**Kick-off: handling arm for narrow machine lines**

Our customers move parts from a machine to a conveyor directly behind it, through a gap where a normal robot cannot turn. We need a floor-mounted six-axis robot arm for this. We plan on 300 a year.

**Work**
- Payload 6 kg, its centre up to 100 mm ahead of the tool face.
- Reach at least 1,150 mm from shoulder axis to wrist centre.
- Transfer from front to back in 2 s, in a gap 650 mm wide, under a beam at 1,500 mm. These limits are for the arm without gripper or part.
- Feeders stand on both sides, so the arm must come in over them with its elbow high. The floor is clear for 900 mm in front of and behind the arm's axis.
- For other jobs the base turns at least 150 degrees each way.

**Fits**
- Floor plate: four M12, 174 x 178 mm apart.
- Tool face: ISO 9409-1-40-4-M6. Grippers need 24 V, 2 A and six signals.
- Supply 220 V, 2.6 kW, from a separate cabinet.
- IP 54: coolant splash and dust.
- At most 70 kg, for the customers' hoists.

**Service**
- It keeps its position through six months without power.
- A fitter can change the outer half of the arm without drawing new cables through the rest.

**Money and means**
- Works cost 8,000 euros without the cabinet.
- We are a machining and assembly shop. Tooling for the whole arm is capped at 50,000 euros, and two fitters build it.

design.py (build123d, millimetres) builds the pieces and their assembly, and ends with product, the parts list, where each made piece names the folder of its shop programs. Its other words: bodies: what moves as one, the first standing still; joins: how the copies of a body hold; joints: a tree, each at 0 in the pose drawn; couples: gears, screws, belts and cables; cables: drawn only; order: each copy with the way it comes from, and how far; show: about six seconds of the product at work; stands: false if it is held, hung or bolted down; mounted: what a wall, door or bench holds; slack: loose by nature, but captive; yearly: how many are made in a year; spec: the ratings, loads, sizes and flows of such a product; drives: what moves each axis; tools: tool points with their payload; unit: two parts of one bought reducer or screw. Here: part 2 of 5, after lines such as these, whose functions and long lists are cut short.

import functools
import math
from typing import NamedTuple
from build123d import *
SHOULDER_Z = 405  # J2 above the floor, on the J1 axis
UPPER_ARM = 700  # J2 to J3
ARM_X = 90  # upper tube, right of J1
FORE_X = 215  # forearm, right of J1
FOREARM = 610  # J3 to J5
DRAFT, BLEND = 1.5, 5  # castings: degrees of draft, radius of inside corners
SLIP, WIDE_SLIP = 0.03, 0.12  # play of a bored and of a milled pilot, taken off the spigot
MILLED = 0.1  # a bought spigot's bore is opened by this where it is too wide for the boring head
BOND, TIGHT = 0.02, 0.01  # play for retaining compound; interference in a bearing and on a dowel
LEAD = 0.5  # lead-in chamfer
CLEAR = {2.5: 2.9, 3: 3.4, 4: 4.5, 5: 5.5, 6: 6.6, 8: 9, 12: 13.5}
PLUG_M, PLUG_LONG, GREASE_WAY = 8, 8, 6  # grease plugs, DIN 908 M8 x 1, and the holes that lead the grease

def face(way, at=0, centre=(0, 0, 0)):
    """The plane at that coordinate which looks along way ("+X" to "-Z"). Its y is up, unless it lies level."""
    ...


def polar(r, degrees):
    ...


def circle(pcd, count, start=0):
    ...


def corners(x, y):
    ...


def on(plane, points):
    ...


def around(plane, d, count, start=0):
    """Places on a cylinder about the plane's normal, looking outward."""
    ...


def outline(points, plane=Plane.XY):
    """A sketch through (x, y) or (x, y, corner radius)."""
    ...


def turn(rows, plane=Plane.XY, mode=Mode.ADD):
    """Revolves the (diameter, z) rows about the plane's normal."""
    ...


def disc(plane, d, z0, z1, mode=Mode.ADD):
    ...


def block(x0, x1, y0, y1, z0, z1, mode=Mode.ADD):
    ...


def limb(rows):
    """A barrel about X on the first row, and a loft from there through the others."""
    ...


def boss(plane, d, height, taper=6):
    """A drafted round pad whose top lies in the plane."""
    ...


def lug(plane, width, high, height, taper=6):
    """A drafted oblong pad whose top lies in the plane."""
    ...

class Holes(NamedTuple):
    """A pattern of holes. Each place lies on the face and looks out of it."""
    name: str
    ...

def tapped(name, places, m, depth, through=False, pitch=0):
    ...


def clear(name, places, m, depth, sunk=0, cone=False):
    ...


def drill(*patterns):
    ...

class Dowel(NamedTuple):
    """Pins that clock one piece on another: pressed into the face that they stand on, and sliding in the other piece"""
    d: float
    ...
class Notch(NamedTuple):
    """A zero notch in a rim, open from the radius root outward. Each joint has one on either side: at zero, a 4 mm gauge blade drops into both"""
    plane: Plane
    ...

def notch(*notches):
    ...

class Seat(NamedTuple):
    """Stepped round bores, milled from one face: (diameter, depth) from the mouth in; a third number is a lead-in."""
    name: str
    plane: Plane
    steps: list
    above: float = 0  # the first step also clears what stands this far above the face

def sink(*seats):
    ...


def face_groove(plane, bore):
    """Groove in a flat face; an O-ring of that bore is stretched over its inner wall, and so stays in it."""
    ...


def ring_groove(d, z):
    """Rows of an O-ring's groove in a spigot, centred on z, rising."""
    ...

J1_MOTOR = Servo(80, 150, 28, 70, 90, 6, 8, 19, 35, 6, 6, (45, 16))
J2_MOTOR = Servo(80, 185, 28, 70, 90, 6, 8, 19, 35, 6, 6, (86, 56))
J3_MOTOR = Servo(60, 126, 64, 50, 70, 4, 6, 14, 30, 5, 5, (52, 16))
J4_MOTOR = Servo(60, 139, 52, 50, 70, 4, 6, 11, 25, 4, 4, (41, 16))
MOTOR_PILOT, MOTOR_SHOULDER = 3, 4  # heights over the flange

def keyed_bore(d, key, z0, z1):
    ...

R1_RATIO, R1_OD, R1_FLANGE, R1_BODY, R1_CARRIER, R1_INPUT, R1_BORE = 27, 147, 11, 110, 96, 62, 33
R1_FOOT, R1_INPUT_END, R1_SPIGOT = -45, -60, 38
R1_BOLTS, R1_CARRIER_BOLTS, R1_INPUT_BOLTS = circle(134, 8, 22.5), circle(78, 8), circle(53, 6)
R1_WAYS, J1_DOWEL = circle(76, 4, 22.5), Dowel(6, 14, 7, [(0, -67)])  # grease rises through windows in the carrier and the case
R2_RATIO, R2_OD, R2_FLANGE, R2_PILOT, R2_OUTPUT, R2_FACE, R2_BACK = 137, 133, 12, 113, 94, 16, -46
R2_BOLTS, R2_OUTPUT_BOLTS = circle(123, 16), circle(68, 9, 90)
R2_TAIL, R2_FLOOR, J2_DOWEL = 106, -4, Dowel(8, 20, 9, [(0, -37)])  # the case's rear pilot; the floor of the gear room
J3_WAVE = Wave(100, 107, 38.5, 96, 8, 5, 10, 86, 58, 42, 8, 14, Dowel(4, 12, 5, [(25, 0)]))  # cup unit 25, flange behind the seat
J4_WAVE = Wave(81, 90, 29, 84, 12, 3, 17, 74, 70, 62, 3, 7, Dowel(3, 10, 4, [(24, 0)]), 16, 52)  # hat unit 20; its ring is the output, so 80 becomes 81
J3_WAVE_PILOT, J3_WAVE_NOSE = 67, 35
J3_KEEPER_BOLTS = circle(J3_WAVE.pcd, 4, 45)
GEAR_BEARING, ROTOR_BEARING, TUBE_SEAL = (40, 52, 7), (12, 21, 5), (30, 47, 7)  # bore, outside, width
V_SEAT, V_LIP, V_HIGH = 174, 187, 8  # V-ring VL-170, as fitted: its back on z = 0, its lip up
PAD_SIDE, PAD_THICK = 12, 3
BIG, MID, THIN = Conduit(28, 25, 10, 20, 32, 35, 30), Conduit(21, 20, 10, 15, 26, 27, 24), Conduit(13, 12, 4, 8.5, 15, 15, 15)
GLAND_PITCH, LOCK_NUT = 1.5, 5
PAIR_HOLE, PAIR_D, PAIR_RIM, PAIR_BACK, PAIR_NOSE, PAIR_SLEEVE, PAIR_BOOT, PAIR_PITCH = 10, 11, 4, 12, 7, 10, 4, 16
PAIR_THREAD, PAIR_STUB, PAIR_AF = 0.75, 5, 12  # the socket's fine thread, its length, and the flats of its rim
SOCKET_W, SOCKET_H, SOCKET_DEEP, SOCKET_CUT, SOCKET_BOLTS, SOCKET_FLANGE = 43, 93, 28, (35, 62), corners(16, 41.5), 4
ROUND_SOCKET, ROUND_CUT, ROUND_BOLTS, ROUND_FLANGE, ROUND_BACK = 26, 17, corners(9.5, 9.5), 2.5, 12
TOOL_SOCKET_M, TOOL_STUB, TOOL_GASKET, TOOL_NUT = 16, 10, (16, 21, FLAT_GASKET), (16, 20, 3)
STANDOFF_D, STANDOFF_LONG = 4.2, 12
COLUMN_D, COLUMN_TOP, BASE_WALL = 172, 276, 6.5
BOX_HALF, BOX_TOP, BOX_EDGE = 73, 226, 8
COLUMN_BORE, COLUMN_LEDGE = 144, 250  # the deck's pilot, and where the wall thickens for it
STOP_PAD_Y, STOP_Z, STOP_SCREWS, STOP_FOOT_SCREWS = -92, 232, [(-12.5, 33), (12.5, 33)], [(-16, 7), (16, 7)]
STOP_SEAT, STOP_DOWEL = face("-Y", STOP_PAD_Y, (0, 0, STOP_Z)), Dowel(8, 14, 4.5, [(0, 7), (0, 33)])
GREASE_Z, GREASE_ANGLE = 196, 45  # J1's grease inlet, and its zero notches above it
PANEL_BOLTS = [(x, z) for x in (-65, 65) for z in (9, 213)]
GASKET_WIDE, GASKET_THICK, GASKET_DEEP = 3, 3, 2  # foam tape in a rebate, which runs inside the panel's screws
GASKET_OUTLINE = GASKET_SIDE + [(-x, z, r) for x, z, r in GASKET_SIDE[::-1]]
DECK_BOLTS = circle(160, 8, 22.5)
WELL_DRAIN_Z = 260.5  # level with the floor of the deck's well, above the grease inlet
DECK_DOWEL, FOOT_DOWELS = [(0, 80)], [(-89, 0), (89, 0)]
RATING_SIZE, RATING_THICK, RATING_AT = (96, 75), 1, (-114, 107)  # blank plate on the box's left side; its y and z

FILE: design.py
def make_rating_plate():
    with BuildPart() as plate:
        with BuildSketch():
            RectangleRounded(*RATING_SIZE, 2)
        extrude(amount=RATING_THICK)
    return plate.part


# Deck: closes the column and holds the J1 reducer's carrier; origin on its top face. A V-ring in the turret's skirt runs on that face, outside the screws,
# and the well round the reducer drains through the column's wall
DECK_D, DECK_THICK, DECK_LOW, DECK_FLOOR, DECK_SEAT, WELL_D = 200, 12, -70, -45, -33, 114
DECK_Z = COLUMN_TOP + DECK_THICK
CASE_BORE, CASE_BOLTS = 112, [polar(65.5, a) for a in range(-20, 201, 44)]
DECK_ROWS = [(104, DECK_LOW - 3, LEAD), (CASE_BORE - WIDE_SLIP, DECK_LOW - 3, LEAD), (CASE_BORE - WIDE_SLIP, DECK_LOW), (COLUMN_BORE - 2, DECK_LOW, LEAD), (COLUMN_BORE - 2, -36), (COLUMN_BORE - WIDE_SLIP, -34),
             (COLUMN_BORE - WIDE_SLIP, -DECK_THICK), (DECK_D, -DECK_THICK, LEAD), (DECK_D, 0, 1), (146, 0, LEAD), (146, -6), (WELL_D, -6, LEAD), (WELL_D, DECK_SEAT + 4), (R1_CARRIER, DECK_SEAT + 4, LEAD),
             (R1_CARRIER, DECK_SEAT), (R1_INPUT + 2, DECK_SEAT), (R1_INPUT + 2, DECK_FLOOR), (104, DECK_FLOOR)]
DECK_RIM_HOLES = clear("column screws", on(Plane.XY, DECK_BOLTS), 6, DECK_THICK, sunk=6.5)
DECK_DOWEL_HOLE = Holes("dowel", on(Plane.XY, DECK_DOWEL), 6.2, DECK_THICK, through=True)
DECK_CARRIER_HOLES = clear("carrier screws", on(face("-Z", DECK_FLOOR), R1_CARRIER_BOLTS), 8, DECK_SEAT - DECK_FLOOR)
DECK_CASE_HOLES = tapped("gear case screws", on(face("-Z", DECK_LOW), CASE_BOLTS), 5, 11.5)
DECK_WAYS = Holes("grease ways", on(face("-Z", DECK_FLOOR), R1_WAYS), GREASE_WAY, DECK_SEAT - DECK_FLOOR, through=True)
DECK_DRAIN = Holes("well drain", around(Plane.XY.offset(WELL_DRAIN_Z - DECK_Z), COLUMN_BORE, 1, GREASE_ANGLE), 4, (COLUMN_BORE - WELL_D) / 2 + 3)
DECK_NOTCH = Notch(Plane.XY, (*polar(1, GREASE_ANGLE), 0), DECK_D / 2 - 4, 6)
R1_Z = DECK_Z + DECK_SEAT - R1_FOOT


def make_deck():
    with BuildPart() as deck:
        turn(DECK_ROWS)
        drill(DECK_RIM_HOLES, DECK_DOWEL_HOLE, DECK_CARRIER_HOLES, DECK_CASE_HOLES, DECK_WAYS, DECK_DRAIN)
        notch(DECK_NOTCH)
    return deck.part


# J1 input gears, 3 to 1
MODULE, PINION_TEETH, GEAR_TEETH, PRESSURE, BACKLASH = 1.25, 28, 84, 20, 0.06
CENTRES = MODULE * (PINION_TEETH + GEAR_TEETH) / 2
# Gear case: origin on the motor's face, on J1
CASE_D, CASE_HIGH, CASE_FLOOR, CASE_TAIL, CASE_TAIL_HALF, CASE_SEAL = 146, 48, 19, -113, 43, 116
CASE_Z = DECK_Z + DECK_LOW - CASE_HIGH
CASE_TOP, CASE_MOTOR = face("+Z", CASE_HIGH), face("-Z", 0, (0, -CENTRES, 0))
BEARING_Z, SEAL_Z = CASE_FLOOR - GEAR_BEARING[2], 4
BEARING_FLOAT = 0.5  # the reducer locates the gear, so the seat is deeper than its bearing by twice what the stack can stray, and the case's screws put no thrust on it
CASE_GEAR_SEAT = Seat("gear room, bearing and seal", CASE_TOP, [(CASE_BORE, CASE_HIGH - CASE_FLOOR, LEAD), (GEAR_BEARING[1] + BOND, CASE_HIGH - BEARING_Z + BEARING_FLOAT, LEAD), (TUBE_SEAL[1], CASE_HIGH - SEAL_Z, LEAD), (32, CASE_HIGH)])
CASE_MOTOR_SEAT = Seat("motor pilot and pinion room", CASE_MOTOR, [(J1_MOTOR.pilot, 4, LEAD), (42, CASE_HIGH - 4)])
CASE_RIM_HOLES = clear("deck screws", on(face("-Z"), CASE_BOLTS), 5, CASE_HIGH, sunk=8)
CASE_MOTOR_HOLES = tapped("motor screws", on(CASE_MOTOR, J1_MOTOR.bolts), 6, 13.5)
CASE_PLUG_HOLE = tapped("jacking hole", on(face("-Z"), [(0, 42)]), PLUG_M, CASE_FLOOR, through=True, pitch=1)
# J1 is greased where it stands: in through the column at the gears, up through the deck and the reducer, and out at the turret's front
CASE_FLAT = CASE_D / 2 - 2
CASE_INLET = tapped("grease inlet", around(Plane.XY.offset(GREASE_Z - CASE_Z), 2 * CASE_FLAT, 1, GREASE_ANGLE), PLUG_M, 10, pitch=1)._replace(bored_on=CASE_FLAT - CASE_BORE / 2 + 1)


def case_outline():
    with BuildSketch() as sketch:
        Circle(CASE_D / 2)
        with Locations((0, CASE_TAIL / 2)):
            Rectangle(2 * CASE_TAIL_HALF, -CASE_TAIL)
        fillet(sketch.vertices().filter_by_position(Axis.Y, CASE_TAIL + 1, -10), 12)
        fillet(sketch.vertices().group_by(Axis.Y)[0], 6)
        with PolarLocations(CASE_FLAT + 2, 1, GREASE_ANGLE):
            Rectangle(4, 40, mode=Mode.SUBTRACT)  # seat of the grease inlet
    return sketch.sketch


def make_gear_case():
    with BuildPart() as case:
        extrude(case_outline(), CASE_HIGH)
        sink(CASE_GEAR_SEAT, CASE_MOTOR_SEAT)
        face_groove(CASE_TOP, CASE_SEAL)
        face_groove(CASE_MOTOR, J1_MOTOR.seal)
        drill(CASE_RIM_HOLES, CASE_MOTOR_HOLES, CASE_PLUG_HOLE, CASE_INLET)
    return case.part


def gear_outline(teeth):
    """Involute teeth, the first on +x."""
    pitch = MODULE * teeth / 2
    base, root, tip = pitch * math.cos(math.radians(PRESSURE)), pitch - 1.25 * MODULE, pitch + MODULE
    involute = lambda r: math.degrees(math.tan(a := math.acos(min(base / r, 1))) - a)
    half = lambda r: 90 / teeth - math.degrees(BACKLASH / 2 / pitch) + involute(pitch) - involute(r)
    radii = [root + (tip - root) * k / 4 for k in range(5)]
    with BuildSketch() as sketch:
        with BuildLine():
            for k in range(teeth):
                at = 360 * k / teeth
                rising, falling = [polar(r, at - half(r)) for r in radii], [polar(r, at + half(r)) for r in radii[::-1]]
                Spline(rising)
                Line(rising[-1], falling[0])
                Spline(falling)
                Line(falling[-1], polar(root, at + 360 / teeth - half(root)))
        make_face()
    return sketch.sketch


PINION_WIDE, PINION_Z, PINION_HUB = 16, 20, 30  # origin under the teeth, PINION_Z over the motor's face
PINION_ROWS = [(J1_MOTOR.shaft, MOTOR_SHOULDER - PINION_Z, LEAD), (PINION_HUB, MOTOR_SHOULDER - PINION_Z, LEAD), (PINION_HUB, 0), (MODULE * (PINION_TEETH + 2), 0),
               (MODULE * (PINION_TEETH + 2), PINION_WIDE), (J1_MOTOR.shaft, PINION_WIDE, LEAD)]
GEAR_WIDE, GEAR_Z = 14, CASE_FLOOR + 2  # origin under the teeth, GEAR_Z over the motor's face
GEAR_TOP, GEAR_JOURNAL = R1_Z + R1_INPUT_END - CASE_Z - GEAR_Z, GEAR_BEARING[0] - BOND
GEAR_ROWS = [(R1_BORE, BEARING_Z - GEAR_Z, LEAD), (GEAR_JOURNAL, BEARING_Z - GEAR_Z, LEAD), (GEAR_JOURNAL, -2), (43, -2), (43, 0), (MODULE * (GEAR_TEETH + 2), 0), (MODULE * (GEAR_TEETH + 2), GEAR_WIDE),
             (R1_INPUT, GEAR_WIDE), (R1_INPUT, GEAR_TOP, LEAD), (R1_SPIGOT - SLIP, GEAR_TOP), (R1_SPIGOT - SLIP, GEAR_TOP + 3, LEAD), (R1_BORE, GEAR_TOP + 3, LEAD)]
GEAR_HOLES = clear("input shaft screws", on(face("-Z"), R1_INPUT_BOLTS), 4, GEAR_TOP, sunk=9)


def cut_teeth(teeth, wide):
    with BuildSketch() as gaps:
        Circle(MODULE * (teeth + 4) / 2)
        add(gear_outline(teeth), mode=Mode.SUBTRACT)
    extrude(gaps.sketch, wide, mode=Mode.SUBTRACT)


def make_pinion():
    with BuildPart() as pinion:
        turn(PINION_ROWS)
        cut_teeth(PINION_TEETH, PINION_WIDE)
        keyed_bore(J1_MOTOR.shaft, J1_MOTOR.key, -PINION_Z, PINION_WIDE)
    return pinion.part


def make_centre_gear():
    with BuildPart() as gear:
        turn(GEAR_ROWS)
        cut_teeth(GEAR_TEETH, GEAR_WIDE)
        drill(GEAR_HOLES)
    return gear.part


# Cable tube: turns with the turret and lines the J1 reducer; origin on its flange's top
SLEEVE_Z, SLEEVE_FLANGE, SLEEVE_THICK, SLEEVE_BORE, SLEEVE_BOLTS = R1_Z + 6.5, 50, 2.5, 28, [polar(20, a) for a in (90, 180, 270)]
SLEEVE_LOW = CASE_Z + 1 - SLEEVE_Z
# An acetal liner keeps the harness off the steel. It is pressed in by a band under its collar, which the turret shuts in, and stands out of the tube's lower mouth
LINER_BORE, LINER_COLLAR, LINER_THICK, LINER_OUT = 24.75, 33, 1.5, 5
LINER_OD, LINER_SEAT, LINER_BAND, LINER_LOW = SLEEVE_BORE - 0.1, SLEEVE_BORE + 0.1, 15, SLEEVE_LOW - LINER_OUT
LINER_ROWS = [(LINER_BORE + 2, LINER_LOW), (LINER_OD, LINER_LOW, 0.2), (LINER_OD, -LINER_BAND - 1), (LINER_SEAT, -LINER_BAND), (LINER_SEAT, -LINER_THICK),
              (LINER_COLLAR - 0.2, -LINER_THICK), (LINER_COLLAR - 0.2, 0), (LINER_BORE + 2, 0), (LINER_BORE, -2), (LINER_BORE, LINER_LOW + 3)]
SLEEVE_ROWS = [(SLEEVE_BORE, SLEEVE_LOW, 0.2), (TUBE_SEAL[0] - 1, SLEEVE_LOW), (TUBE_SEAL[0], SLEEVE_LOW + 2.5), (TUBE_SEAL[0], -SLEEVE_THICK), (SLEEVE_FLANGE - SLIP, -SLEEVE_THICK), (SLEEVE_FLANGE - SLIP, 0, LEAD),
               (LINER_COLLAR, 0), (LINER_COLLAR, -LINER_THICK), (SLEEVE_BORE, -LINER_THICK, 0.3)]
SLEEVE_HOLES = clear("turret screws", on(face("-Z", -SLEEVE_THICK), SLEEVE_BOLTS), 3, SLEEVE_THICK, cone=True)


def make_cable_tube():
    with BuildPart() as tube:
        turn(SLEEVE_ROWS)
        drill(SLEEVE_HOLES)
    return tube.part


def make_cable_liner():
    with BuildPart() as liner:
        turn(LINER_ROWS)
    return liner.part


# J1 stop: a block on the column, origin under its back, and a dog on the turret's front, which meets the block's pads 1 degree past J1's range.
# The pads take a knock at teaching speed. A runaway at full stretch brings 147 J: the tapered tongue then bends, at 10 to 13 kN over 13 mm
# (7 degrees of J1), and the block is changed. Dowels carry that force on both sides; the dog stays elastic, at 330 MPa
STOP_HALF, STOP_THICK, STOP_HIGH, STOP_BACK, STOP_SLIT, STOP_FOOT = 24, 23, 42, 5, 6, 14
TONGUE_HALF, TONGUE_TIP, TONGUE_NECK, TONGUE_TOP = 8.5, 5, 40, 57  # half widths at the root and the tip; heights
STOP_FRONT = face("-Y", -STOP_THICK)
TONGUE_SIDE = [(TONGUE_HALF, STOP_FOOT, 5.5), (TONGUE_TIP, TONGUE_NECK, 20), (TONGUE_TIP, TONGUE_TOP)]
STOP_SIDE = [(STOP_HALF, 0), (STOP_HALF, STOP_FOOT, 2), *TONGUE_SIDE]
STOP_TONGUE = STOP_SIDE + [(-p[0], *p[1:]) for p in STOP_SIDE[::-1]]
STOP_HOLES = clear("upper screws", on(face("-Y", -STOP_BACK), STOP_SCREWS), 6, STOP_BACK)
STOP_FOOT_HOLES = clear("lower screws", on(STOP_FRONT, STOP_FOOT_SCREWS), 6, STOP_THICK)
STOP_PADS = [face(way, side * TONGUE_TIP, (0, PAD_SIDE / 2 - STOP_THICK, TONGUE_TOP - PAD_SIDE / 2 - 2)) for way, side in (("-X", -1), ("+X", 1))]
# The dog is a T, with its origin between the screws
DOG_THICK, DOG_Y, DOG_HEAD, DOG_NOSE, DOG_SCREWS = 12, DECK_D / 2 + 2.5, (35, 8.5), (8, -26), [(-12, 0), (12, 0)]
DOG_SIDE = [(*DOG_NOSE, 1), (DOG_NOSE[0], -DOG_HEAD[1], 4), (DOG_HEAD[0], -DOG_HEAD[1], 4), (*DOG_HEAD, 4)]
DOG_OUTLINE = DOG_SIDE + [(-x, y, r) for x, y, r in DOG_SIDE[::-1]]
DOG_HOLES, DOG_DOWEL = clear("turret screws", on(face("+Z", DOG_THICK), DOG_SCREWS), 6, DOG_THICK, cone=True), Dowel(8, 24, 10, [(-26, 0), (26, 0)])


def make_stop_block():
    with BuildPart() as stop:
        extrude(outline(STOP_TONGUE, STOP_FRONT), STOP_THICK, dir=(0, 1, 0))
        slit = face("+X", 0, (0, -STOP_BACK - STOP_SLIT / 2, STOP_FOOT + TONGUE_TOP / 2))
        with BuildSketch(slit):
            SlotOverall(TONGUE_TOP, STOP_SLIT, rotation=90)
        extrude(amount=STOP_HALF, both=True, mode=Mode.SUBTRACT)
        block(-STOP_HALF, STOP_HALF, -STOP_BACK - 1, 0, STOP_HIGH, TONGUE_TOP, Mode.SUBTRACT)
        block(-STOP_HALF, STOP_HALF, -STOP_BACK, 0, 0, STOP_HIGH)
        drill(STOP_HOLES, STOP_FOOT_HOLES, STOP_DOWEL.loose(face("-Y")))
    return stop.part


def make_stop_dog():
    with BuildPart() as dog:
        extrude(outline(DOG_OUTLINE), DOG_THICK)
        drill(DOG_HOLES, DOG_DOWEL.loose(Plane.XY, DOG_THICK))
    return dog.part


# Connector panel: origin on its inner face, on the floor line; z looks out
PANEL_THICK = 4
PANEL_OUTLINE = [(-BOX_HALF, 2, 2), (BOX_HALF, 2, 2), (BOX_HALF, BOX_TOP - 1, BOX_EDGE), (-BOX_HALF, BOX_TOP - 1, BOX_EDGE)]
SOCKETS, ROUND_AT, EARTH_AT = [(42, 142), (-42, 142)], (0, 182), (0, 65)
BOARD_W, BOARD_H, BOARD_THICK, BOARD_AT, BOARD_BOLTS = 100, 32, 1.6, (0, 39), corners(45.5, 11.5)
CLIPS = [(-36, 66), (36, 66)]
PANEL_FACE = face("+Z", PANEL_THICK)
PANEL_RIM_HOLES = clear("base screws", on(PANEL_FACE, PANEL_BOLTS), 5, PANEL_THICK)
PANEL_SOCKET_HOLES = tapped("socket screws", on(PANEL_FACE, [(x + u, y + v) for x, y in SOCKETS for u, v in SOCKET_BOLTS]), 4, PANEL_THICK, through=True)
PANEL_ROUND_HOLES = tapped("round socket screws", on(PANEL_FACE, [(ROUND_AT[0] + u, ROUND_AT[1] + v) for u, v in ROUND_BOLTS]), 3, PANEL_THICK, through=True)
PANEL_EARTH_HOLE = tapped("earth screw", on(PANEL_FACE, [EARTH_AT]), 6, PANEL_THICK, through=True)
PANEL_STANDOFF_HOLES = Holes("standoffs", on(PANEL_FACE, [(BOARD_AT[0] + u, BOARD_AT[1] + v) for u, v in BOARD_BOLTS] + CLIPS), STANDOFF_D, PANEL_THICK, through=True)
PANEL_WINDOWS = [[(x + u, y + v, 2) for u, v in corners(SOCKET_CUT[0] / 2, SOCKET_CUT[1] / 2)] for x, y in SOCKETS]


def make_panel():
    with BuildPart() as panel:
        extrude(outline(PANEL_OUTLINE), PANEL_THICK)
        for window in PANEL_WINDOWS:
            extrude(outline(window), PANEL_THICK, mode=Mode.SUBTRACT)
        disc(face("+Z", 0, (*ROUND_AT, 0)), ROUND_CUT, 0, PANEL_THICK, Mode.SUBTRACT)
        drill(PANEL_RIM_HOLES, PANEL_SOCKET_HOLES, PANEL_ROUND_HOLES, PANEL_EARTH_HOLE, PANEL_STANDOFF_HOLES)
    return panel.part


def make_panel_gasket():
    """Drawn unsqueezed: the rebate presses it in by a third."""
    with BuildPart() as tape:
        with BuildSketch():
            add(outline(GASKET_OUTLINE))
            offset(amount=-GASKET_WIDE, mode=Mode.SUBTRACT)
        extrude(amount=-GASKET_THICK)
    return tape.part


BOARD_HOLE, CELL_PLUG, MEMORY_PLUG = 3.2, (32, 6), (0, 6)


def make_battery_board():
    with BuildPart() as board:
        with BuildSketch():
            Rectangle(BOARD_W, BOARD_H)
            with Locations(*BOARD_BOLTS):
                Circle(BOARD_HOLE / 2, mode=Mode.SUBTRACT)
        extrude(amount=BOARD_THICK)
    return board.part


# ================================================================ turret and J2
# Turret: parted at y = 0; origin where J1 and J2 cross. Rows: z, x0, x1, half depth, corner radii, and more draft on the flare
TURRET_ROWS = [(0, -36, 18, 92, 9, 9), (-44, -36, 18, 92, 9, 9), (-56, -37, 19, 92, 9.5, 9.5), (-67, -41, 23, 92.5, 12, 12, 2), (-77, -52, 36, 93, 26, 26, 3.5), (-84, -67, 59, 94, 50, 50, 5),
               (-90, -83, 81, 95, 73, 73, 5), (-95, -96, 96, 96, 88, 88, 5)]
SKIRT_LOW, SKIRT_TOP = DECK_Z + 2 - SHOULDER_Z, -94
V_GROOVE, V_BACK = (V_SEAT, V_LIP + 2), DECK_Z + V_HIGH - SHOULDER_Z  # the V-ring's groove in the skirt, and its floor
RING_D, RING_FACE, R2_X, PLATE2_X = 148, 44, 36, -34  # the ring toward the arm, the reducer's seat, the motor plate's seat
RING_ROOT = 83  # where the ring blends into the barrel
PLATE2_D, PLATE2_RIM, PLATE2_THICK, PLATE2_BOLTS = 156, 5, 19, circle(142, 8, 22.5)
CHAMBER_D, CHAMBER_UP, CHAMBER_X = 144, 10, (-17, 8)  # grease room
WAY_FLOOR, WAY_ROOF, WAY_HALF, TROUGH_HALF, HOLDER_X = -95, -73, 16, 19, -81  # cable way from J1 out to the left
HARNESS_SEAL_X, HARNESS_SEAL_THICK = -23, 10
# Each cable's diameter, its place (x, y) in the cable tube, and its own hole (y, height) in the harness seal
LEADS = {
    "J2 power": (7.5, (6, 5.8), (9.6, 17)), "J3 power": (6, (9, -0.6), (-0.6, 17.6)), "J4 power": (6, (5.8, -6.4), (-9.6, 17.4)),
    "J5 power": (5, (-0.4, -8.6), (-10.8, 10.4)), "Tool": (5, (0, -2.8), (-3.6, 10.4)), "J6 power": (5, (0.4, 2.4), (3.6, 10.4)), "J2 encoder": (4.6, (-0.2, 8.6), (11.4, 10)),
    "J3 encoder": (4.6, (-5, -7.2), (-9.3, 4.2)), "J5 encoder": (4.6, (-5, -2.4), (-3.1, 4.2)), "J6 encoder": (4.6, (-5, 2.4), (3.1, 4.2)), "J4 encoder": (4.6, (-5, 7.2), (9.3, 4.2)),
}
LUG_Y, LUG_Z, ARM_SCREWS = DECK_D / 2 + 1, -102, [(-12, 0), (12, 0)]
# J2's grease goes in behind the reducer and leaves by the plug in the middle of its output
J2_INLET, J1_OUTLET, J1_OUTLET_Y = face("-Y", -77, (26, 0, -12)), face("+Y", 96, (0, 0, -83)), 45
PORT_BOSS = 15  # its top is spot-faced for the plug's sealing ring
TURRET_J1_SEAT = Seat("J1 reducer and cable tube", face("-Z", SKIRT_LOW), [(R1_OD + 2, R1_Z - DECK_Z - 2, LEAD), (R1_BODY + MILLED, R1_Z - DECK_Z + 2, LEAD), (SLEEVE_FLANGE, SLEEVE_Z - DECK_Z - 2)])
TURRET_J2_SEAT = Seat("J2 reducer", face("+X", RING_FACE), [(R2_OD + 1, RING_FACE - R2_X, LEAD), (R2_PILOT + MILLED, RING_FACE - PLATE2_X, 1)])
TURRET_PLATE_SEAT = Seat("J2 motor plate", face("-X", PLATE2_X), [(PLATE2_D + 2, 0), (R2_PILOT + MILLED, 4, 1)], above=22)
TURRET_J1_FACE, J1_SEAL = face("-Z", R1_Z - SHOULDER_Z), 115
TURRET_J1_HOLES = tapped("J1 reducer screws", on(TURRET_J1_FACE, R1_BOLTS), 6, 10.5)
TURRET_TUBE_HOLES = tapped("cable tube screws", on(face("-Z", SLEEVE_Z - SHOULDER_Z), SLEEVE_BOLTS), 3, 6.5)
TURRET_HOLDER_HOLE = clear("holder screw", on(face("-Z", SKIRT_LOW), [(-HOLDER_X, 0)]), 5, WAY_FLOOR - SKIRT_LOW)._replace(bore=(9, 5))
TURRET_J2_HOLES = tapped("J2 reducer screws", on(face("+X", R2_X), R2_BOLTS), 5, 11)
TURRET_PLATE_HOLES = tapped("motor plate screws", on(face("-X", PLATE2_X), PLATE2_BOLTS), 5, 12.5)
TURRET_ARM_HOLES = tapped("conduit arm screws", on(face("-Y", -LUG_Y, (0, 0, LUG_Z + 2)), ARM_SCREWS), 4, 10.5)
TURRET_DOG_FACE = face("+Y", DOG_Y, (0, 0, LUG_Z))
TURRET_DOG_HOLES = tapped("stop dog screws", on(TURRET_DOG_FACE, DOG_SCREWS), 6, 15)
TURRET_J2_INLET = tapped("J2 grease inlet", [J2_INLET.location], PLUG_M, 24, through=True, pitch=1)
TURRET_J1_OUTLET = tapped("J1 grease outlet", [J1_OUTLET.location], PLUG_M, 10, pitch=1)._replace(bored_on=J1_OUTLET.origin.Y - J1_OUTLET_Y + 4)
TURRET_J1_WAY = Holes("J1 grease way", on(TURRET_J1_FACE.offset(-4), [(0, J1_OUTLET_Y)]), GREASE_WAY, SHOULDER_Z + J1_OUTLET.origin.Z - R1_Z - 4)
TURRET_NOTCHES = [DECK_NOTCH._replace(plane=face("-Z", SKIRT_LOW)), Notch(face("+X", RING_FACE), (0, 1, 0), RING_D / 2 - 5, 7)]


@functools.cache
def turret_skin():
    with BuildPart() as skin:
        add(limb(TURRET_ROWS))
        revolve(outline([(0, SKIRT_LOW), (DECK_D / 2, SKIRT_LOW), (DECK_D / 2, SKIRT_TOP, 3), (0, SKIRT_TOP + 6)], Plane.XZ), Axis.Z)
        revolve(outline([(0, 0), (0, RING_ROOT), (15, RING_ROOT), (19, RING_D / 2, 7), (RING_FACE, RING_D / 2, 3), (RING_FACE, 0)]), Axis.X)
        lug(face("-Y", -LUG_Y, (0, 0, LUG_Z)), 38, 16, 12)
        lug(TURRET_DOG_FACE, 2 * DOG_HEAD[0], 16, 14)
        for port in (J2_INLET, J1_OUTLET):
            boss(port, PORT_BOSS, 12)
    return skin.part


@functools.cache
def turret_room():
    with BuildPart() as room:
        revolve(outline([(CHAMBER_X[0], CHAMBER_UP), (CHAMBER_X[1], CHAMBER_UP), (CHAMBER_X[1], CHAMBER_UP + CHAMBER_D / 2, 6), (CHAMBER_X[0], CHAMBER_UP + CHAMBER_D / 2, 6)], Plane.XZ), Axis((0, 0, CHAMBER_UP), (1, 0, 0)))
    return room.part


@functools.cache
def turret_way(past=0):
    with BuildPart() as way:
        disc(Plane.XY, 2 * WAY_HALF - 2, SKIRT_LOW - past, WAY_ROOF - 1)
        extrude(outline([(-WAY_HALF, WAY_FLOOR), (WAY_HALF, WAY_FLOOR), (WAY_HALF, WAY_ROOF, 4), (-WAY_HALF, WAY_ROOF, 4)], face("-X")), 45, dir=(-1, 0, 0))
        extrude(outline([(0, WAY_FLOOR - 5), (-8, WAY_FLOOR - 5), (HARNESS_SEAL_X + 1, WAY_FLOOR), (0, WAY_FLOOR)], Plane.XZ), WAY_HALF - 3, both=True)  # eases the corner that the cables turn round
        block(-DECK_D / 2 - past, PLATE2_X - 6, -TROUGH_HALF, TROUGH_HALF, WAY_FLOOR, WAY_ROOF + 8)
    return way.part


def make_harness_seal():
    """Foam block with a hole for each cable, drawn as squeezed; origin on the cable way's floor, z outward"""
    high = WAY_ROOF - WAY_FLOOR
    with BuildPart() as seal:
        with BuildSketch():
            add(outline([(-WAY_HALF, 0), (WAY_HALF, 0), (WAY_HALF, high, 4), (-WAY_HALF, high, 4)]))
            for d, _, (y, z) in LEADS.values():
                with Locations((-y, z)):
                    Circle(d / 2, mode=Mode.SUBTRACT)
        extrude(amount=HARNESS_SEAL_THICK)
    return seal.part


def make_turret():
    with BuildPart() as turret:
        add(turret_skin())
        add([turret_room(), turret_way(1)], mode=Mode.SUBTRACT)
        sink(TURRET_J1_SEAT, TURRET_J2_SEAT, TURRET_PLATE_SEAT)
        face_groove(TURRET_J1_FACE, J1_SEAL)
        turn([(V_GROOVE[0], SKIRT_LOW), (V_GROOVE[1], SKIRT_LOW), (V_GROOVE[1], V_BACK), (V_GROOVE[0], V_BACK)], mode=Mode.SUBTRACT)
        drill(TURRET_J1_HOLES, TURRET_TUBE_HOLES, TURRET_HOLDER_HOLE, TURRET_J2_HOLES, TURRET_PLATE_HOLES, TURRET_ARM_HOLES, TURRET_DOG_HOLES)
        drill(TURRET_J2_INLET, TURRET_J1_OUTLET, TURRET_J1_WAY, J1_DOWEL.tight(TURRET_J1_FACE), DOG_DOWEL.tight(TURRET_DOG_FACE))
        notch(*TURRET_NOTCHES)
    return turret.part


# Motor plates: origin on the motor's face, z toward the reducer
# The J2 plate is a cup that lies loose in the turret and is centred on the reducer's tail, so that the input gear runs within 0.035 of the reducer's axis
PLATE2_SEAL_Z, PLATE2_CUP, PLATE2_SPIGOT = 12, R2_X + R2_BACK - PLATE2_X + PLATE2_RIM + 6, R2_PILOT - 2 * WIDE_SLIP
PLATE2_ROWS = [(J2_MOTOR.pilot, 0, LEAD), (PLATE2_D, 0, 1), (PLATE2_D, PLATE2_RIM), (PLATE2_SPIGOT, PLATE2_RIM), *ring_groove(PLATE2_SPIGOT, PLATE2_SEAL_Z), (PLATE2_SPIGOT, PLATE2_CUP, 1),
               (R2_TAIL, PLATE2_CUP, LEAD), (R2_TAIL, PLATE2_THICK), (J2_MOTOR.pilot, PLATE2_THICK, LEAD)]
PLATE2_WAYS = Holes("grease ways", around(Plane.XY.offset(PLATE2_THICK + 6), PLATE2_SPIGOT, 4, 45), GREASE_WAY, 4, through=True)
PLATE2_FLAT = WAY_ROOF  # its rim is cut back over the cable way
PLATE2_RIM_HOLES = clear("turret screws", on(face("-Z"), PLATE2_BOLTS), 5, PLATE2_RIM)
PLATE2_MOTOR_HOLES = tapped("motor screws", on(face("-Z"), J2_MOTOR.bolts), 6, 13.5)
PLATE3_THICK, PLATE3_SEAL = 16, 80
PLATE3_ROWS = [(J3_MOTOR.pilot, 0, LEAD), (J3_WAVE.od, 0, 1), (J3_WAVE.od, PLATE3_THICK, LEAD), (J3_WAVE_PILOT, PLATE3_THICK, LEAD), (J3_WAVE_PILOT, PLATE3_THICK - 3.5), (J3_MOTOR.pilot, PLATE3_THICK - 3.5)]
PLATE3_RIM_HOLES = clear("head screws", on(face("-Z"), J3_WAVE.bolts), 5, PLATE3_THICK)
PLATE3_MOTOR_HOLES = tapped("motor screws", on(face("-Z"), J3_MOTOR.bolts), 4, 7.5)


def make_j2_motor_plate():
    with BuildPart() as plate:
        turn(PLATE2_ROWS)
        face_groove(face("-Z"), J2_MOTOR.seal)
        block(-PLATE2_D, PLATE2_D, -PLATE2_D, PLATE2_FLAT, 0, PLATE2_RIM, Mode.SUBTRACT)
        drill(PLATE2_RIM_HOLES, PLATE2_MOTOR_HOLES, PLATE2_WAYS)
    return plate.part


def make_j3_motor_plate():
    with BuildPart() as plate:
        turn(PLATE3_ROWS)
        face_groove(face("-Z"), J3_MOTOR.seal)
        face_groove(face("+Z", PLATE3_THICK), PLATE3_SEAL)
        drill(PLATE3_RIM_HOLES, PLATE3_MOTOR_HOLES)
    return plate.part

# ================================================================ tubes and their collars
class TubeEnd(NamedTuple):
    """A tube in its collar. Its ends are machined outside and in, so the extrusion's tolerance is in no fit. It is bonded in a jig, and locked by radial screws into a ring inside.
    The spigot runs on past the mouth, so an O-ring and a ring outside wait on it. The ring then presses the O-ring into the mouth's cone, which is wider than the cord: it passes no edge."""
    d: float
    wall: float
    collar: float
    deep: float
    count: int
    screw: int
    ring_screw: int
    ring_pcd: float
    cord: float

    @property
    def spigot(self):
        return self.d - SKIM

    @property
    def spigot_long(self):
        return self.deep + RING_THICK + PARKING

    @property
    def seat(self):
        return self.spigot + TUBE_PLAY

    @property
    def cone(self):
        """A triangular gland, whose sides are 1.4 cords long: it squeezes by 18%, and is filled to 80%."""
        return 1.4 * self.cord - TUBE_PLAY / 2

    @property
    def bore(self):
        return self.d - 2 * self.wall + SKIM

    @property
    def ring_bolts(self):
        return circle(self.ring_pcd, self.count)

    def socket(self, mouth):
        return Seat("tube socket", mouth, [(self.seat, self.deep, self.cone)])

    def radial(self, middle, d):
        return around(middle, d, self.count, 180 / self.count)

    def collar_holes(self, mouth):
        return clear("tube screws", self.radial(mouth.offset(-self.deep / 2), self.collar), self.screw, (self.collar - self.spigot) / 2 + 1, cone=True)

    def mouth_holes(self, mouth):
        return tapped("collar ring screws", on(mouth, self.ring_bolts), self.ring_screw, 9.5)

    def tube_rows(self, length):
        end = [(self.d - 2 * self.wall, self.deep), (self.bore, self.deep), (self.bore, 0, LEAD), (self.spigot, 0, LEAD), (self.spigot, self.spigot_long), (self.d, self.spigot_long)]
        return end + [(d, length - z, *lead) for d, z, *lead in end[::-1]]

    def middles(self, length):
        return [Plane.XY.offset(z) for z in (self.deep / 2, length - self.deep / 2)]

    def tube_holes(self, length):
        return clear("tube screws", [p for middle in self.middles(length) for p in self.radial(middle, self.spigot)], self.screw, self.wall)

    def bonding_holes(self, length):
        """A sunk screw at each end clocks the nut ring, and draws it against the bare bore: the earth passes from tube to ring, and by the radial screws to the collar"""
        return clear("bonding screws", [p for middle in self.middles(length) for p in around(middle, self.spigot - 0.6, 1)], 3, self.wall, cone=True)

    @property
    def nut_rows(self):
        od, bore = self.bore - NUT_PLAY, self.d - 2 * self.wall - 4 * self.screw
        return [(bore, 0, 1), (od, 0, 0.2), (od, self.deep, 0.2), (bore, self.deep, 1)]

    @property
    def nut_holes(self):
        middle, od, deep = Plane.XY.offset(self.deep / 2), self.bore - NUT_PLAY, 2 * self.screw + 1
        return [tapped("tube screws", self.radial(middle, od), self.screw, deep, through=True), tapped("bonding screw", around(middle, od, 1), 3, deep, through=True)]

    @property
    def ring_rows(self):
        return [(self.seat + 0.1, 0, 0.2), (self.collar, 0, LEAD), (self.collar, RING_THICK, LEAD), (self.seat + 0.1, RING_THICK, LEAD)]

    @property
    def ring_holes(self):
        return [clear("collar screws", on(face("+Z", RING_THICK), self.ring_bolts), self.ring_screw, RING_THICK)]


SKIM, TUBE_PLAY, NUT_PLAY, RING_THICK, PARKING = 1, 0.2, 0.1, 8, 4  # taken off the raw tube's diameters; room for the epoxy; the nut ring's slip fit; the collar ring, and how far it slides back
UPPER, FORE = TubeEnd(96, 5, 116, 24, 12, 5, 4, 107, 2), TubeEnd(80, 4, 96, 16, 8, 4, 3, 88.5, 1.5)  # walls and inner rings
FOOT_MOUTH_Z, HEAD_MOUTH_Z, COLLAR_MOUTH_Y, WRIST_MOUTH_Y = 109, -97, 92, -57  # each from its own joint
UPPER_LONG = UPPER_ARM + HEAD_MOUTH_Z - FOOT_MOUTH_Z + 2 * UPPER.deep
FORE_START = COLLAR_MOUTH_Y - FORE.deep
FORE_LONG = FOREARM + WRIST_MOUTH_Y + FORE.deep - FORE_START
INLET_Y, TOOL_SOCKET_Y, TOOL_SEAT = 467, 357, FORE.d / 2 - 1.7  # from the elbow; the socket's spot face, from the axis
FORE_OUTLET = Seat("tool socket", face("+Y", TOOL_SEAT, (0, 0, TOOL_SOCKET_Y - FORE_START)), [(23, 0), (TOOL_SOCKET_M + 0.2, FORE.wall)], above=2)

# Forearm inlet: a block takes the conduit, and a hood butts against it. Both are screwed through the tube's wall into a carrier that is bonded inside and holds the sockets
# of J5, J6 and the tool. The hood lifts off by itself; the plugs' sleeves then stand above the tube's skin, free on both sides. All have their origin on the tube's axis, x along it and z outward
FORE_WINDOW = Plane((0, 0, INLET_Y - FORE_START), x_dir=(0, 0, 1), z_dir=(-1, 0, 0))
WINDOW_LONG, WINDOW_HALF, BLOCK_BACK, HOOD_BACK, HOOD_FRONT = 49, 14, -69, -55, 53
HOOD_HALF, HOOD_FLANGE, HUMP_HALF, HOOD_TOP, HOOD_ROOF, HOOD_AXIS = 26, 42, 17, 69, 66, 55.5
WINDOW, HOOD_BOLTS = [(*p, 6.5) for p in corners(WINDOW_LONG, WINDOW_HALF)], corners(45, 21.5)
BLOCK_BOLTS = [((BLOCK_BACK + HOOD_BACK) / 2, y) for _, y in HOOD_BOLTS[1:3]]
HOOD_OUTLINE, HUMP_OUTLINE = ([(HOOD_BACK, -half), (HOOD_FRONT, -half, 6), (HOOD_FRONT, half, 6), (HOOD_BACK, half)] for half in (HOOD_HALF, HUMP_HALF))
BLOCK_OUTLINE, BLOCK_HUMP = ([(BLOCK_BACK, -half, 2), (HOOD_BACK, -half), (HOOD_BACK, half), (BLOCK_BACK, half, 2)] for half in (HOOD_HALF, HUMP_HALF))
HOOD_ROOM = [(HOOD_BACK - 10, y, r) if x < 0 else (x, y, r) for x, y, r in WINDOW]
HOOD_HOLES, BLOCK_HOLES = (clear("carrier screws", on(face("+Z", HOOD_FLANGE), bolts), 4, 12) for bolts in (HOOD_BOLTS, BLOCK_BOLTS))
BLOCK_INLET = tapped("conduit fitting", on(face("-X", BLOCK_BACK, (0, 0, HOOD_AXIS)), [(0, 0)]), MID.thread, HOOD_BACK - BLOCK_BACK, through=True, pitch=GLAND_PITCH)
HOOD_SPOT = (6, 3.5)  # spot faces under hood and block, on which the drill starts square
FORE_HOOD_HOLES = clear("hood screws", on(FORE_WINDOW.offset(35.5), HOOD_BOLTS + BLOCK_BOLTS), 4, 9)._replace(bore=HOOD_SPOT)
TRAY_R, TRAY_BACK, TRAY_FLOOR, TRAY_TOP, PAIRS_X, TIE_X = FORE.d / 2 - FORE.wall, 21, 28, 33, 5, -43
TRAY_OUTLINE = [(BLOCK_BACK, -HOOD_HALF, 4), (HOOD_FRONT, -HOOD_HALF, 4), (HOOD_FRONT, HOOD_HALF, 4), (BLOCK_BACK, HOOD_HALF, 4)]
TRAY_POCKET = [(PAIRS_X + x, y, 6.5) for x, y in corners(2.5 * PAIR_PITCH + 2, WINDOW_HALF + 2)]
TRAY_HOLES = tapped("hood screws", [Pos(x, y, TRAY_BACK) * Rot(180, 0, 0) for x, y in HOOD_BOLTS + BLOCK_BOLTS], 4, 10, through=True)
TRAY_SOCKETS = tapped("sockets", on(face("+Z", TRAY_TOP), [(PAIRS_X + PAIR_PITCH * k, 0) for k in range(-2, 3)]), PAIR_HOLE, TRAY_TOP - TRAY_FLOOR, through=True, pitch=PAIR_THREAD)
TRAY_TIE_HOLE = clear("lead holder screw", on(face("+Z", TRAY_TOP), [(TIE_X, 0)]), 3, TRAY_TOP - TRAY_BACK)


def saddle(flange, hump):
    extrude(outline(flange), HOOD_FLANGE, dir=(0, 0, 1))
    extrude(outline(hump), HOOD_TOP, dir=(0, 0, 1))
    disc(face("+X"), FORE.d, BLOCK_BACK, HOOD_FRONT, Mode.SUBTRACT)


def make_inlet_block():
    with BuildPart() as inlet:
        saddle(BLOCK_OUTLINE, BLOCK_HUMP)
        drill(BLOCK_HOLES, BLOCK_INLET)
    return inlet.part


def make_inlet_hood():
    with BuildPart() as hood:
        saddle(HOOD_OUTLINE, HUMP_OUTLINE)
        extrude(outline(HOOD_ROOM), HOOD_ROOF, dir=(0, 0, 1), mode=Mode.SUBTRACT)
        drill(HOOD_HOLES)
    return hood.part


def make_plug_carrier():
    with BuildPart() as carrier:
        extrude(outline(TRAY_OUTLINE, Plane.XY.offset(TRAY_BACK)), TRAY_TOP - TRAY_BACK, dir=(0, 0, 1))
        disc(face("+X"), 2 * TRAY_R, BLOCK_BACK, HOOD_FRONT, Mode.INTERSECT)
        extrude(outline(TRAY_POCKET), TRAY_FLOOR, dir=(0, 0, 1), mode=Mode.SUBTRACT)
        drill(TRAY_HOLES, TRAY_SOCKETS, TRAY_TIE_HOLE)
    return carrier.part


def tube(end, length):
    turn(end.tube_rows(length))
    drill(end.tube_holes(length), end.bonding_holes(length))


def drilled_ring(rows, holes):
    with BuildPart() as ring:
        turn(rows)
        drill(*holes)
    return ring.part


def make_upper_tube():
    with BuildPart() as piece:
        tube(UPPER, UPPER_LONG)
    return piece.part


def make_forearm_tube():
    with BuildPart() as piece:
        tube(FORE, FORE_LONG)
        extrude(outline(WINDOW, FORE_WINDOW), FORE.d, dir=FORE_WINDOW.z_dir, mode=Mode.SUBTRACT)
        sink(FORE_OUTLET)
        drill(FORE_HOOD_HOLES)
    return piece.part


def make_upper_nut_ring():
    return drilled_ring(UPPER.nut_rows, UPPER.nut_holes)


def make_forearm_nut_ring():
    return drilled_ring(FORE.nut_rows, FORE.nut_holes)


def make_upper_collar_ring():
    return drilled_ring(UPPER.ring_rows, UPPER.ring_holes)


def make_forearm_collar_ring():
    return drilled_ring(FORE.ring_rows, FORE.ring_holes)


# ================================================================ upper arm and J3
# Arm foot: parted at y = 0; origin where J2 crosses the tube's axis
FOOT_ROWS = [(0, -41, 32, 70, 10, 18), (10, -41, 32, 70, 10, 18), (25, -41, 33, 69.5, 11, 19), (40, -41, 37, 68, 15, 25), (55, -41, 44, 65, 23, 34), (70, -42, 52, 61, 34, 46), (80, -43, 56, 58, 40, 53), (88, -44, 57, 57, 42, 55)]
FOOT_ROOM = [(0, -24, 22, 62, 8, 12), (10, -24, 22, 62, 8, 12), (26, -24, 22, 61, 8, 12), (42, -24, 22, 58, 10, 13), (56, -25, 23, 53, 15, 17), (69, -30, 31, 46, 25, 26), (82, -37, 38, 38, 35, 35)]
FOOT_FACE, FOOT_FACE_D, FOOT_COVER_X, FOOT_WINDOW = -40, 127, 29, 84
COVER_D, COVER_TURN, COVER_BOLTS = 102, -55, [polar(46.5, a) for a in (35, 145, 220, 320)]
FOOT_MOUTH, FOOT_COVER_FACE = face("+Z", FOOT_MOUTH_Z), face("+X", FOOT_COVER_X).rotated((COVER_TURN, 0, 0))
FOOT_OUTPUT_X = R2_X + R2_FACE - ARM_X
FOOT_J2_SEAT = Seat("J2 output", face("-X", FOOT_FACE), [(FOOT_FACE_D + 1, 0), (R2_OUTPUT, FOOT_OUTPUT_X - FOOT_FACE, LEAD)], above=3)
FOOT_COVER_SEAT = Seat("cover and window", face("+X", FOOT_COVER_X), [(COVER_D + 2, 0), (FOOT_WINDOW, 10)], above=16)
# The J2 output screws bear on a steel ring, which spreads their 24 kN each over the casting; friction then holds 1100 N m, and the dowel 700 more
CLAMP_D, CLAMP_BORE, CLAMP_THICK, CLAMP_X = 82, 52, 4, FOOT_OUTPUT_X + 12
CLAMP_FACE = face("+X", CLAMP_X)
FOOT_CLAMP_SEAT = Seat("clamp ring", CLAMP_FACE, [(CLAMP_D + 0.5, 0), (16, CLAMP_X - FOOT_OUTPUT_X)], above=5)  # the J2 grease outlet lies in its middle
FOOT_J2_HOLES = clear("J2 output screws", on(CLAMP_FACE, R2_OUTPUT_BOLTS), 8, CLAMP_X - FOOT_OUTPUT_X)
FOOT_J2_DOWEL = J2_DOWEL.loose(face("+X", FOOT_OUTPUT_X), CLAMP_X - FOOT_OUTPUT_X)
FOOT_DRAIN = Holes("drain", on(face("-Z", -FOOT_ROWS[0][3]), [(0, 0)]), 5, 9, through=True)
FOOT_NOTCH = Notch(face("-X", FOOT_FACE), (0, 1, 0), FOOT_ROWS[0][3] - 5, 14)
FOOT_COVER_HOLES = tapped("cover screws", on(FOOT_COVER_FACE, COVER_BOLTS), 4, 11, through=True)


@functools.cache
def foot_skin():
    with BuildPart() as skin:
        add(limb(FOOT_ROWS))
        disc(face("-X"), FOOT_FACE_D, 0, -FOOT_FACE)
        turn([(0, 76), (88, 76), (UPPER.collar, 87), (UPPER.collar, FOOT_MOUTH_Z), (0, FOOT_MOUTH_Z)])
    return skin.part


@functools.cache
def foot_room(past=0):
    with BuildPart() as room:
        add(limb(FOOT_ROOM))
        turn([(0, 74), (60, 74), (80, 81), (80, FOOT_MOUTH_Z + past), (0, FOOT_MOUTH_Z + past)])
    return room.part


def make_arm_foot():
    with BuildPart() as foot:
        add(foot_skin())
        add(foot_room(1), mode=Mode.SUBTRACT)
        sink(FOOT_J2_SEAT, FOOT_COVER_SEAT, FOOT_CLAMP_SEAT, UPPER.socket(FOOT_MOUTH))
        drill(FOOT_J2_HOLES, FOOT_J2_DOWEL, FOOT_COVER_HOLES, FOOT_DRAIN, UPPER.collar_holes(FOOT_MOUTH), UPPER.mouth_holes(FOOT_MOUTH))
        notch(FOOT_NOTCH)
    return foot.part


def make_clamp_ring():
    with BuildPart() as ring:
        with BuildSketch():
            Circle(CLAMP_D / 2)
            Circle(CLAMP_BORE / 2, mode=Mode.SUBTRACT)
            with Locations(*R2_OUTPUT_BOLTS):
                Circle(8.5 / 2, mode=Mode.SUBTRACT)
        extrude(amount=CLAMP_THICK)
    return ring.part


# Arm head: parted at y = 0; origin where J3 crosses the tube's axis
HEAD_ROWS = [(0, -18, 33, 61, 4, 10), (-28, -18, 33, 61, 4, 10), (-41, -18, 34, 60.5, 7, 13), (-52, -21, 39, 59.5, 14, 24, 2.5), (-60, -34, 47, 58, 31, 40, 4), (-66, -48, 53, 57, 45, 50, 4), (-73, -56, 56, 56, 53, 53, 4)]
R3_X, LIP_D, LIP_X, HEAD_FACE, HEAD_FACE_D = 4, 95, 39, -16, 116  # the reducer's seat; the lip round its nose; the face toward the motor
HEAD_WINDOW, WINDOW_Z = [(-42, -22, 7), (-19, -22, 7), (-19, 22, 7), (-42, 22, 7)], (-73, -46)  # the harness leaves here
HEAD_MOUTH = face("-Z", HEAD_MOUTH_Z)
HEAD_J3_SEAT = Seat("J3 reducer", face("-X", HEAD_FACE), [(HEAD_FACE_D, 0), (J3_WAVE.od + 1, R3_X - HEAD_FACE), (J3_WAVE.nose, LIP_X - HEAD_FACE, LEAD)], above=16)
HEAD_J3_HOLES = tapped("J3 reducer screws", on(face("-X", R3_X), J3_WAVE.bolts + J3_KEEPER_BOLTS), 5, 13)
HEAD_SPARE_HOLE = tapped("clip screw", on(face("+Z", HEAD_ROWS[0][3]), [(-3, 0)]), 4, 7.5, through=True)  # for a clip on the tool's own hoses
HEAD_NOTCH = Notch(face("+X", LIP_X), (0, 1, 1), J3_WAVE.nose / 2 - 3, 5)
# J3 stop: a peg under the elbow's neck meets a like one on the head's front, 1 degree past either end of the range.
# Both are soft and tapered: in a runaway they take the forearm's 25 J by bending 1.5 mm each at 8.5 kN
PEG_D, PEG_DEEP, PEG_TIP, PEG_HIGH, PEG_R, PEG_OUT = 12, 18, 6.5, 14, 53.5, 11  # the head's peg from J3; the elbow's from the lip
PEG_ROWS = [(0, -PEG_DEEP), (PEG_D - SLIP, -PEG_DEEP, LEAD), (PEG_D - SLIP, 0), (PEG_TIP, PEG_HIGH, LEAD), (0, PEG_HIGH)]
HEAD_PEG_HOLE = Holes("stop peg", on(face("+X", LIP_X), [(PEG_R, 0)]), PEG_D, PEG_DEEP, reamed=True)


@functools.cache
def head_skin():
    with BuildPart() as skin:
        add(limb(HEAD_ROWS))
        turn([(0, HEAD_MOUTH_Z), (UPPER.collar, HEAD_MOUTH_Z), (UPPER.collar, -71), (92, -62), (0, -62)])
        turn([(0, 0), (LIP_D + 4, 0), (LIP_D + 4, LIP_X - 8), (LIP_D, LIP_X - 5), (LIP_D, LIP_X), (0, LIP_X)], face("+X"))
        lug(face("+Y", PEG_R + 12, (LIP_X - 14, 0, 0)), 26, 24, 22, taper=2)  # boss of the stop peg
    return skin.part


@functools.cache
def head_room(past=0):
    with BuildPart() as room:
        turn([(0, HEAD_MOUTH_Z - past), (80, HEAD_MOUTH_Z - past), (80, -69), (56, -61), (0, -61)])
    return room.part


def make_arm_head():
    with BuildPart() as head:
        add(head_skin())
        add(head_room(1), mode=Mode.SUBTRACT)
        extrude(outline(HEAD_WINDOW, Plane.XY.offset(WINDOW_Z[0])), WINDOW_Z[1] - WINDOW_Z[0], dir=(0, 0, 1), mode=Mode.SUBTRACT)
        sink(HEAD_J3_SEAT, UPPER.socket(HEAD_MOUTH))
        drill(HEAD_J3_HOLES, HEAD_PEG_HOLE, HEAD_SPARE_HOLE, UPPER.collar_holes(HEAD_MOUTH), UPPER.mouth_holes(HEAD_MOUTH))
        notch(HEAD_NOTCH)
    return head.part


def make_stop_peg():
    with BuildPart() as peg:
        turn(PEG_ROWS)
    return peg.part


# ================================================================ elbow and J4
# Elbow housing: parted at z = 0; origin where J3 and J4 cross
ELBOW_D, ELBOW_BACK, ELBOW_FRONT, NECK_D, ELBOW_WALL = 108, -52, 61, 86, 6
ELBOW_OUTPUT_X = ARM_X + R3_X + J3_WAVE.length - FORE_X
NECK_FACE, NECK_FLOOR = ELBOW_OUTPUT_X - 2, ELBOW_OUTPUT_X + 16
M4_Y, R4_Y, ELBOW_MOUTH = 27, 39, 82  # the bulkhead's two faces, and the opening for the motor
# The bulkhead's bore is wider than the wave generator. A ring on the motor's pilot centres it there, so motor, ring and cam come out backward together
BULKHEAD_BORE, RING4_LONG = 56, 8
RING4_ROWS = [(J4_MOTOR.pilot, 0, LEAD), (BULKHEAD_BORE - SLIP, 0, 0.3), (BULKHEAD_BORE - SLIP, RING4_LONG, 1), (J4_MOTOR.pilot, RING4_LONG, 0.3)]
HATCH_X, HATCH_D, HATCH_BORE, HATCH_BOLTS = 48, 72, 57, circle(65, 4, 45)  # gives the J3 screws their driver
BACK_COVER_D, BACK_BOLTS, STRAP_BOLTS = 100, corners(42, 15), [(-12, 43), (12, 43)]
ELBOW_J3_SEAT = Seat("J3 output", face("-X", NECK_FACE), [(J3_WAVE.output, 2, LEAD)])
ELBOW_HATCH_SEAT = Seat("hatch", face("+X", HATCH_X), [(HATCH_D + 3, 0), (HATCH_BORE, 11)], above=7)
ELBOW_MOTOR_FACE = face("-Y", M4_Y)
ELBOW_MOTOR_SEAT = Seat("J4 motor", face("-Y", ELBOW_BACK), [(ELBOW_MOUTH, M4_Y - ELBOW_BACK, LEAD)])
ELBOW_J4_SEAT = Seat("J4 reducer", face("+Y", ELBOW_FRONT), [(J4_WAVE.od, ELBOW_FRONT - R4_Y, LEAD), (BULKHEAD_BORE, ELBOW_FRONT - M4_Y)])
ELBOW_J3_HOLES = clear("J3 output screws", on(face("+X", NECK_FLOOR), J3_WAVE.output_bolts), 8, NECK_FLOOR - ELBOW_OUTPUT_X, sunk=2)
ELBOW_HATCH_HOLES = tapped("hatch screws", on(face("+X", HATCH_X), HATCH_BOLTS), 3, 7)
ELBOW_BACK_HOLES = tapped("back cover screws", on(face("-Y", ELBOW_BACK), BACK_BOLTS), 3, 6)
ELBOW_STRAP_HOLES = tapped("forearm bracket screws", on(face("-Y", ELBOW_BACK), STRAP_BOLTS), 4, 11, through=True)
ELBOW_MOTOR_HOLES = tapped("J4 motor screws", on(ELBOW_MOTOR_FACE, J4_MOTOR.bolts), 4, 7.5)
ELBOW_J4_HOLES = tapped("J4 reducer screws", on(face("+Y", R4_Y), J4_WAVE.bolts), 3, 9)
ELBOW_J3_DOWEL = J3_WAVE.dowel.loose(face("+X", ELBOW_OUTPUT_X))
ELBOW_PEG_HOLE = Holes("stop peg", [Pos(ARM_X + LIP_X + PEG_OUT - FORE_X, 0, -NECK_D / 2) * Rot(180, 0, 0)], PEG_D, PEG_DEEP, reamed=True)
ELBOW_DRAIN = Holes("drain", on(face("-Z", -ELBOW_D / 2), [(0, 0)]), 4, ELBOW_WALL + 0.5, through=True)
J4_ZERO = polar(1, -67.5)  # x and z, between two of the collar ring's screws
ELBOW_NOTCHES = [Notch(face("-X", NECK_FACE), HEAD_NOTCH.toward, NECK_D / 2 - 5, 6), Notch(face("+Y", ELBOW_FRONT), (J4_ZERO[0], 0, J4_ZERO[1]), J4_WAVE.od / 2 - 3, 4)]


@functools.cache
def elbow_skin():
    with BuildPart() as skin:
        revolve(outline([(0, ELBOW_BACK), (ELBOW_D / 2 - 4, ELBOW_BACK), (ELBOW_D / 2, ELBOW_BACK + 6, 6), (ELBOW_D / 2, 46, 20), (FORE.collar / 2 + 1, ELBOW_FRONT), (0, ELBOW_FRONT)], Plane.XY), Axis.Y)
        disc(face("+X"), NECK_D, NECK_FACE, 0)
        fillet(skin.edges(Select.NEW), BLEND)
        disc(face("+X"), HATCH_D + 2, 0, HATCH_X)
    return skin.part


@functools.cache
def elbow_room(past=0):
    bore = ELBOW_D - 2 * ELBOW_WALL
    with BuildPart() as room:
        turn([(0, ELBOW_BACK - past), (ELBOW_MOUTH - 5, ELBOW_BACK - past), (ELBOW_MOUTH - 5, ELBOW_BACK + 10), (bore, ELBOW_BACK + 10, 3), (bore, M4_Y - 2.5, 3), (0, M4_Y - 2.5)], face("+Y"))
        block(HATCH_X - 10, ELBOW_D, ELBOW_BACK, M4_Y, -ELBOW_D, ELBOW_D, Mode.SUBTRACT)
        turn([(0, NECK_FLOOR), (NECK_D - 18, NECK_FLOOR, 3), (NECK_D - 18, -50), (59, -45), (59, -37), (0, -37)], face("+X"))
    return room.part


def make_elbow_housing():
    with BuildPart() as housing:
        add(elbow_skin())
        add(elbow_room(1), mode=Mode.SUBTRACT)
        sink(ELBOW_J3_SEAT, ELBOW_HATCH_SEAT, ELBOW_MOTOR_SEAT, ELBOW_J4_SEAT)
        drill(ELBOW_J3_HOLES, ELBOW_HATCH_HOLES, ELBOW_BACK_HOLES, ELBOW_STRAP_HOLES, ELBOW_MOTOR_HOLES, ELBOW_J4_HOLES, ELBOW_J3_DOWEL, ELBOW_PEG_HOLE, ELBOW_DRAIN)
        notch(*ELBOW_NOTCHES)
    return housing.part


def make_j4_motor_ring():
    with BuildPart() as ring:
        turn(RING4_ROWS)
    return ring.part


# Flat covers: origin on the inner face
THIN_SHEET = 2
BACK_WINDOW = [(x, y, 2) for x, y in ((30.5, 24), (24, 30.5), (-24, 30.5), (-30.5, 24), (-30.5, -24), (-24, -30.5), (-9.5, -30.5), (-9.5, -42), (9.5, -42), (9.5, -30.5), (24, -30.5), (30.5, -24))]
HAND_COVER_D, HAND_COVER_BOLTS = 60, circle(53, 4, 45)


def round_cover(d, bolts):
    with BuildPart() as cover:
        with BuildSketch():
            Circle(d / 2)
            with Locations(*bolts):
                Circle(CLEAR[3] / 2, mode=Mode.SUBTRACT)
        extrude(amount=THIN_SHEET)
    return cover.part


def make_elbow_hatch():
    return round_cover(HATCH_D, HATCH_BOLTS)


def make_elbow_back_cover():
    with BuildPart() as cover:
        add(round_cover(BACK_COVER_D, BACK_BOLTS))
        extrude(outline(BACK_WINDOW), THIN_SHEET, mode=Mode.SUBTRACT)
        drill(clear("forearm bracket screws", on(face("+Z", THIN_SHEET), STRAP_BOLTS), 4, THIN_SHEET))
    return cover.part


def make_hand_cover():
    return round_cover(HAND_COVER_D, HAND_COVER_BOLTS)


# J4 output plate and forearm collar, each with its origin on the J4 output's face. The forearm comes off the plate by the collar ring's screws.
COLLAR_Y = R4_Y + J4_WAVE.length
COLLAR_TOP, COLLAR_FLOOR, COLLAR_FOOT, COLLAR_PILOT = COLLAR_MOUTH_Y - COLLAR_Y, FORE_START - COLLAR_Y, 5, 72  # the seam and the pilot
COLLAR_MOUTH, PLATE4_SKIRT = face("+Z", COLLAR_TOP), ELBOW_FRONT + 1 - COLLAR_Y
PLATE4_TOP, COLLAR_DOWEL = COLLAR_FLOOR - LEAD, Dowel(3, 10, 4, [polar(FORE.ring_pcd / 2, 22.5)])
PLATE4_ROWS = [(J4_WAVE.nose + 4, PLATE4_SKIRT), (FORE.collar, PLATE4_SKIRT, 1), (FORE.collar, COLLAR_FOOT, 0.2), (COLLAR_PILOT - 2 * SLIP, COLLAR_FOOT), (COLLAR_PILOT - 2 * SLIP, PLATE4_TOP, LEAD),
               (36, PLATE4_TOP), (36, 0), (J4_WAVE.output, 0), (J4_WAVE.output, -2, LEAD), (J4_WAVE.nose + 4, -2)]
PLATE4_OUTPUT_HOLES = clear("J4 output screws", on(face("+Z", PLATE4_TOP), J4_WAVE.output_bolts), J4_WAVE.output_screw, PLATE4_TOP, sunk=3.5)
PLATE4_DOWELS = [J4_WAVE.dowel.loose(Plane.XY), COLLAR_DOWEL.tight(face("+Z", COLLAR_FOOT))]
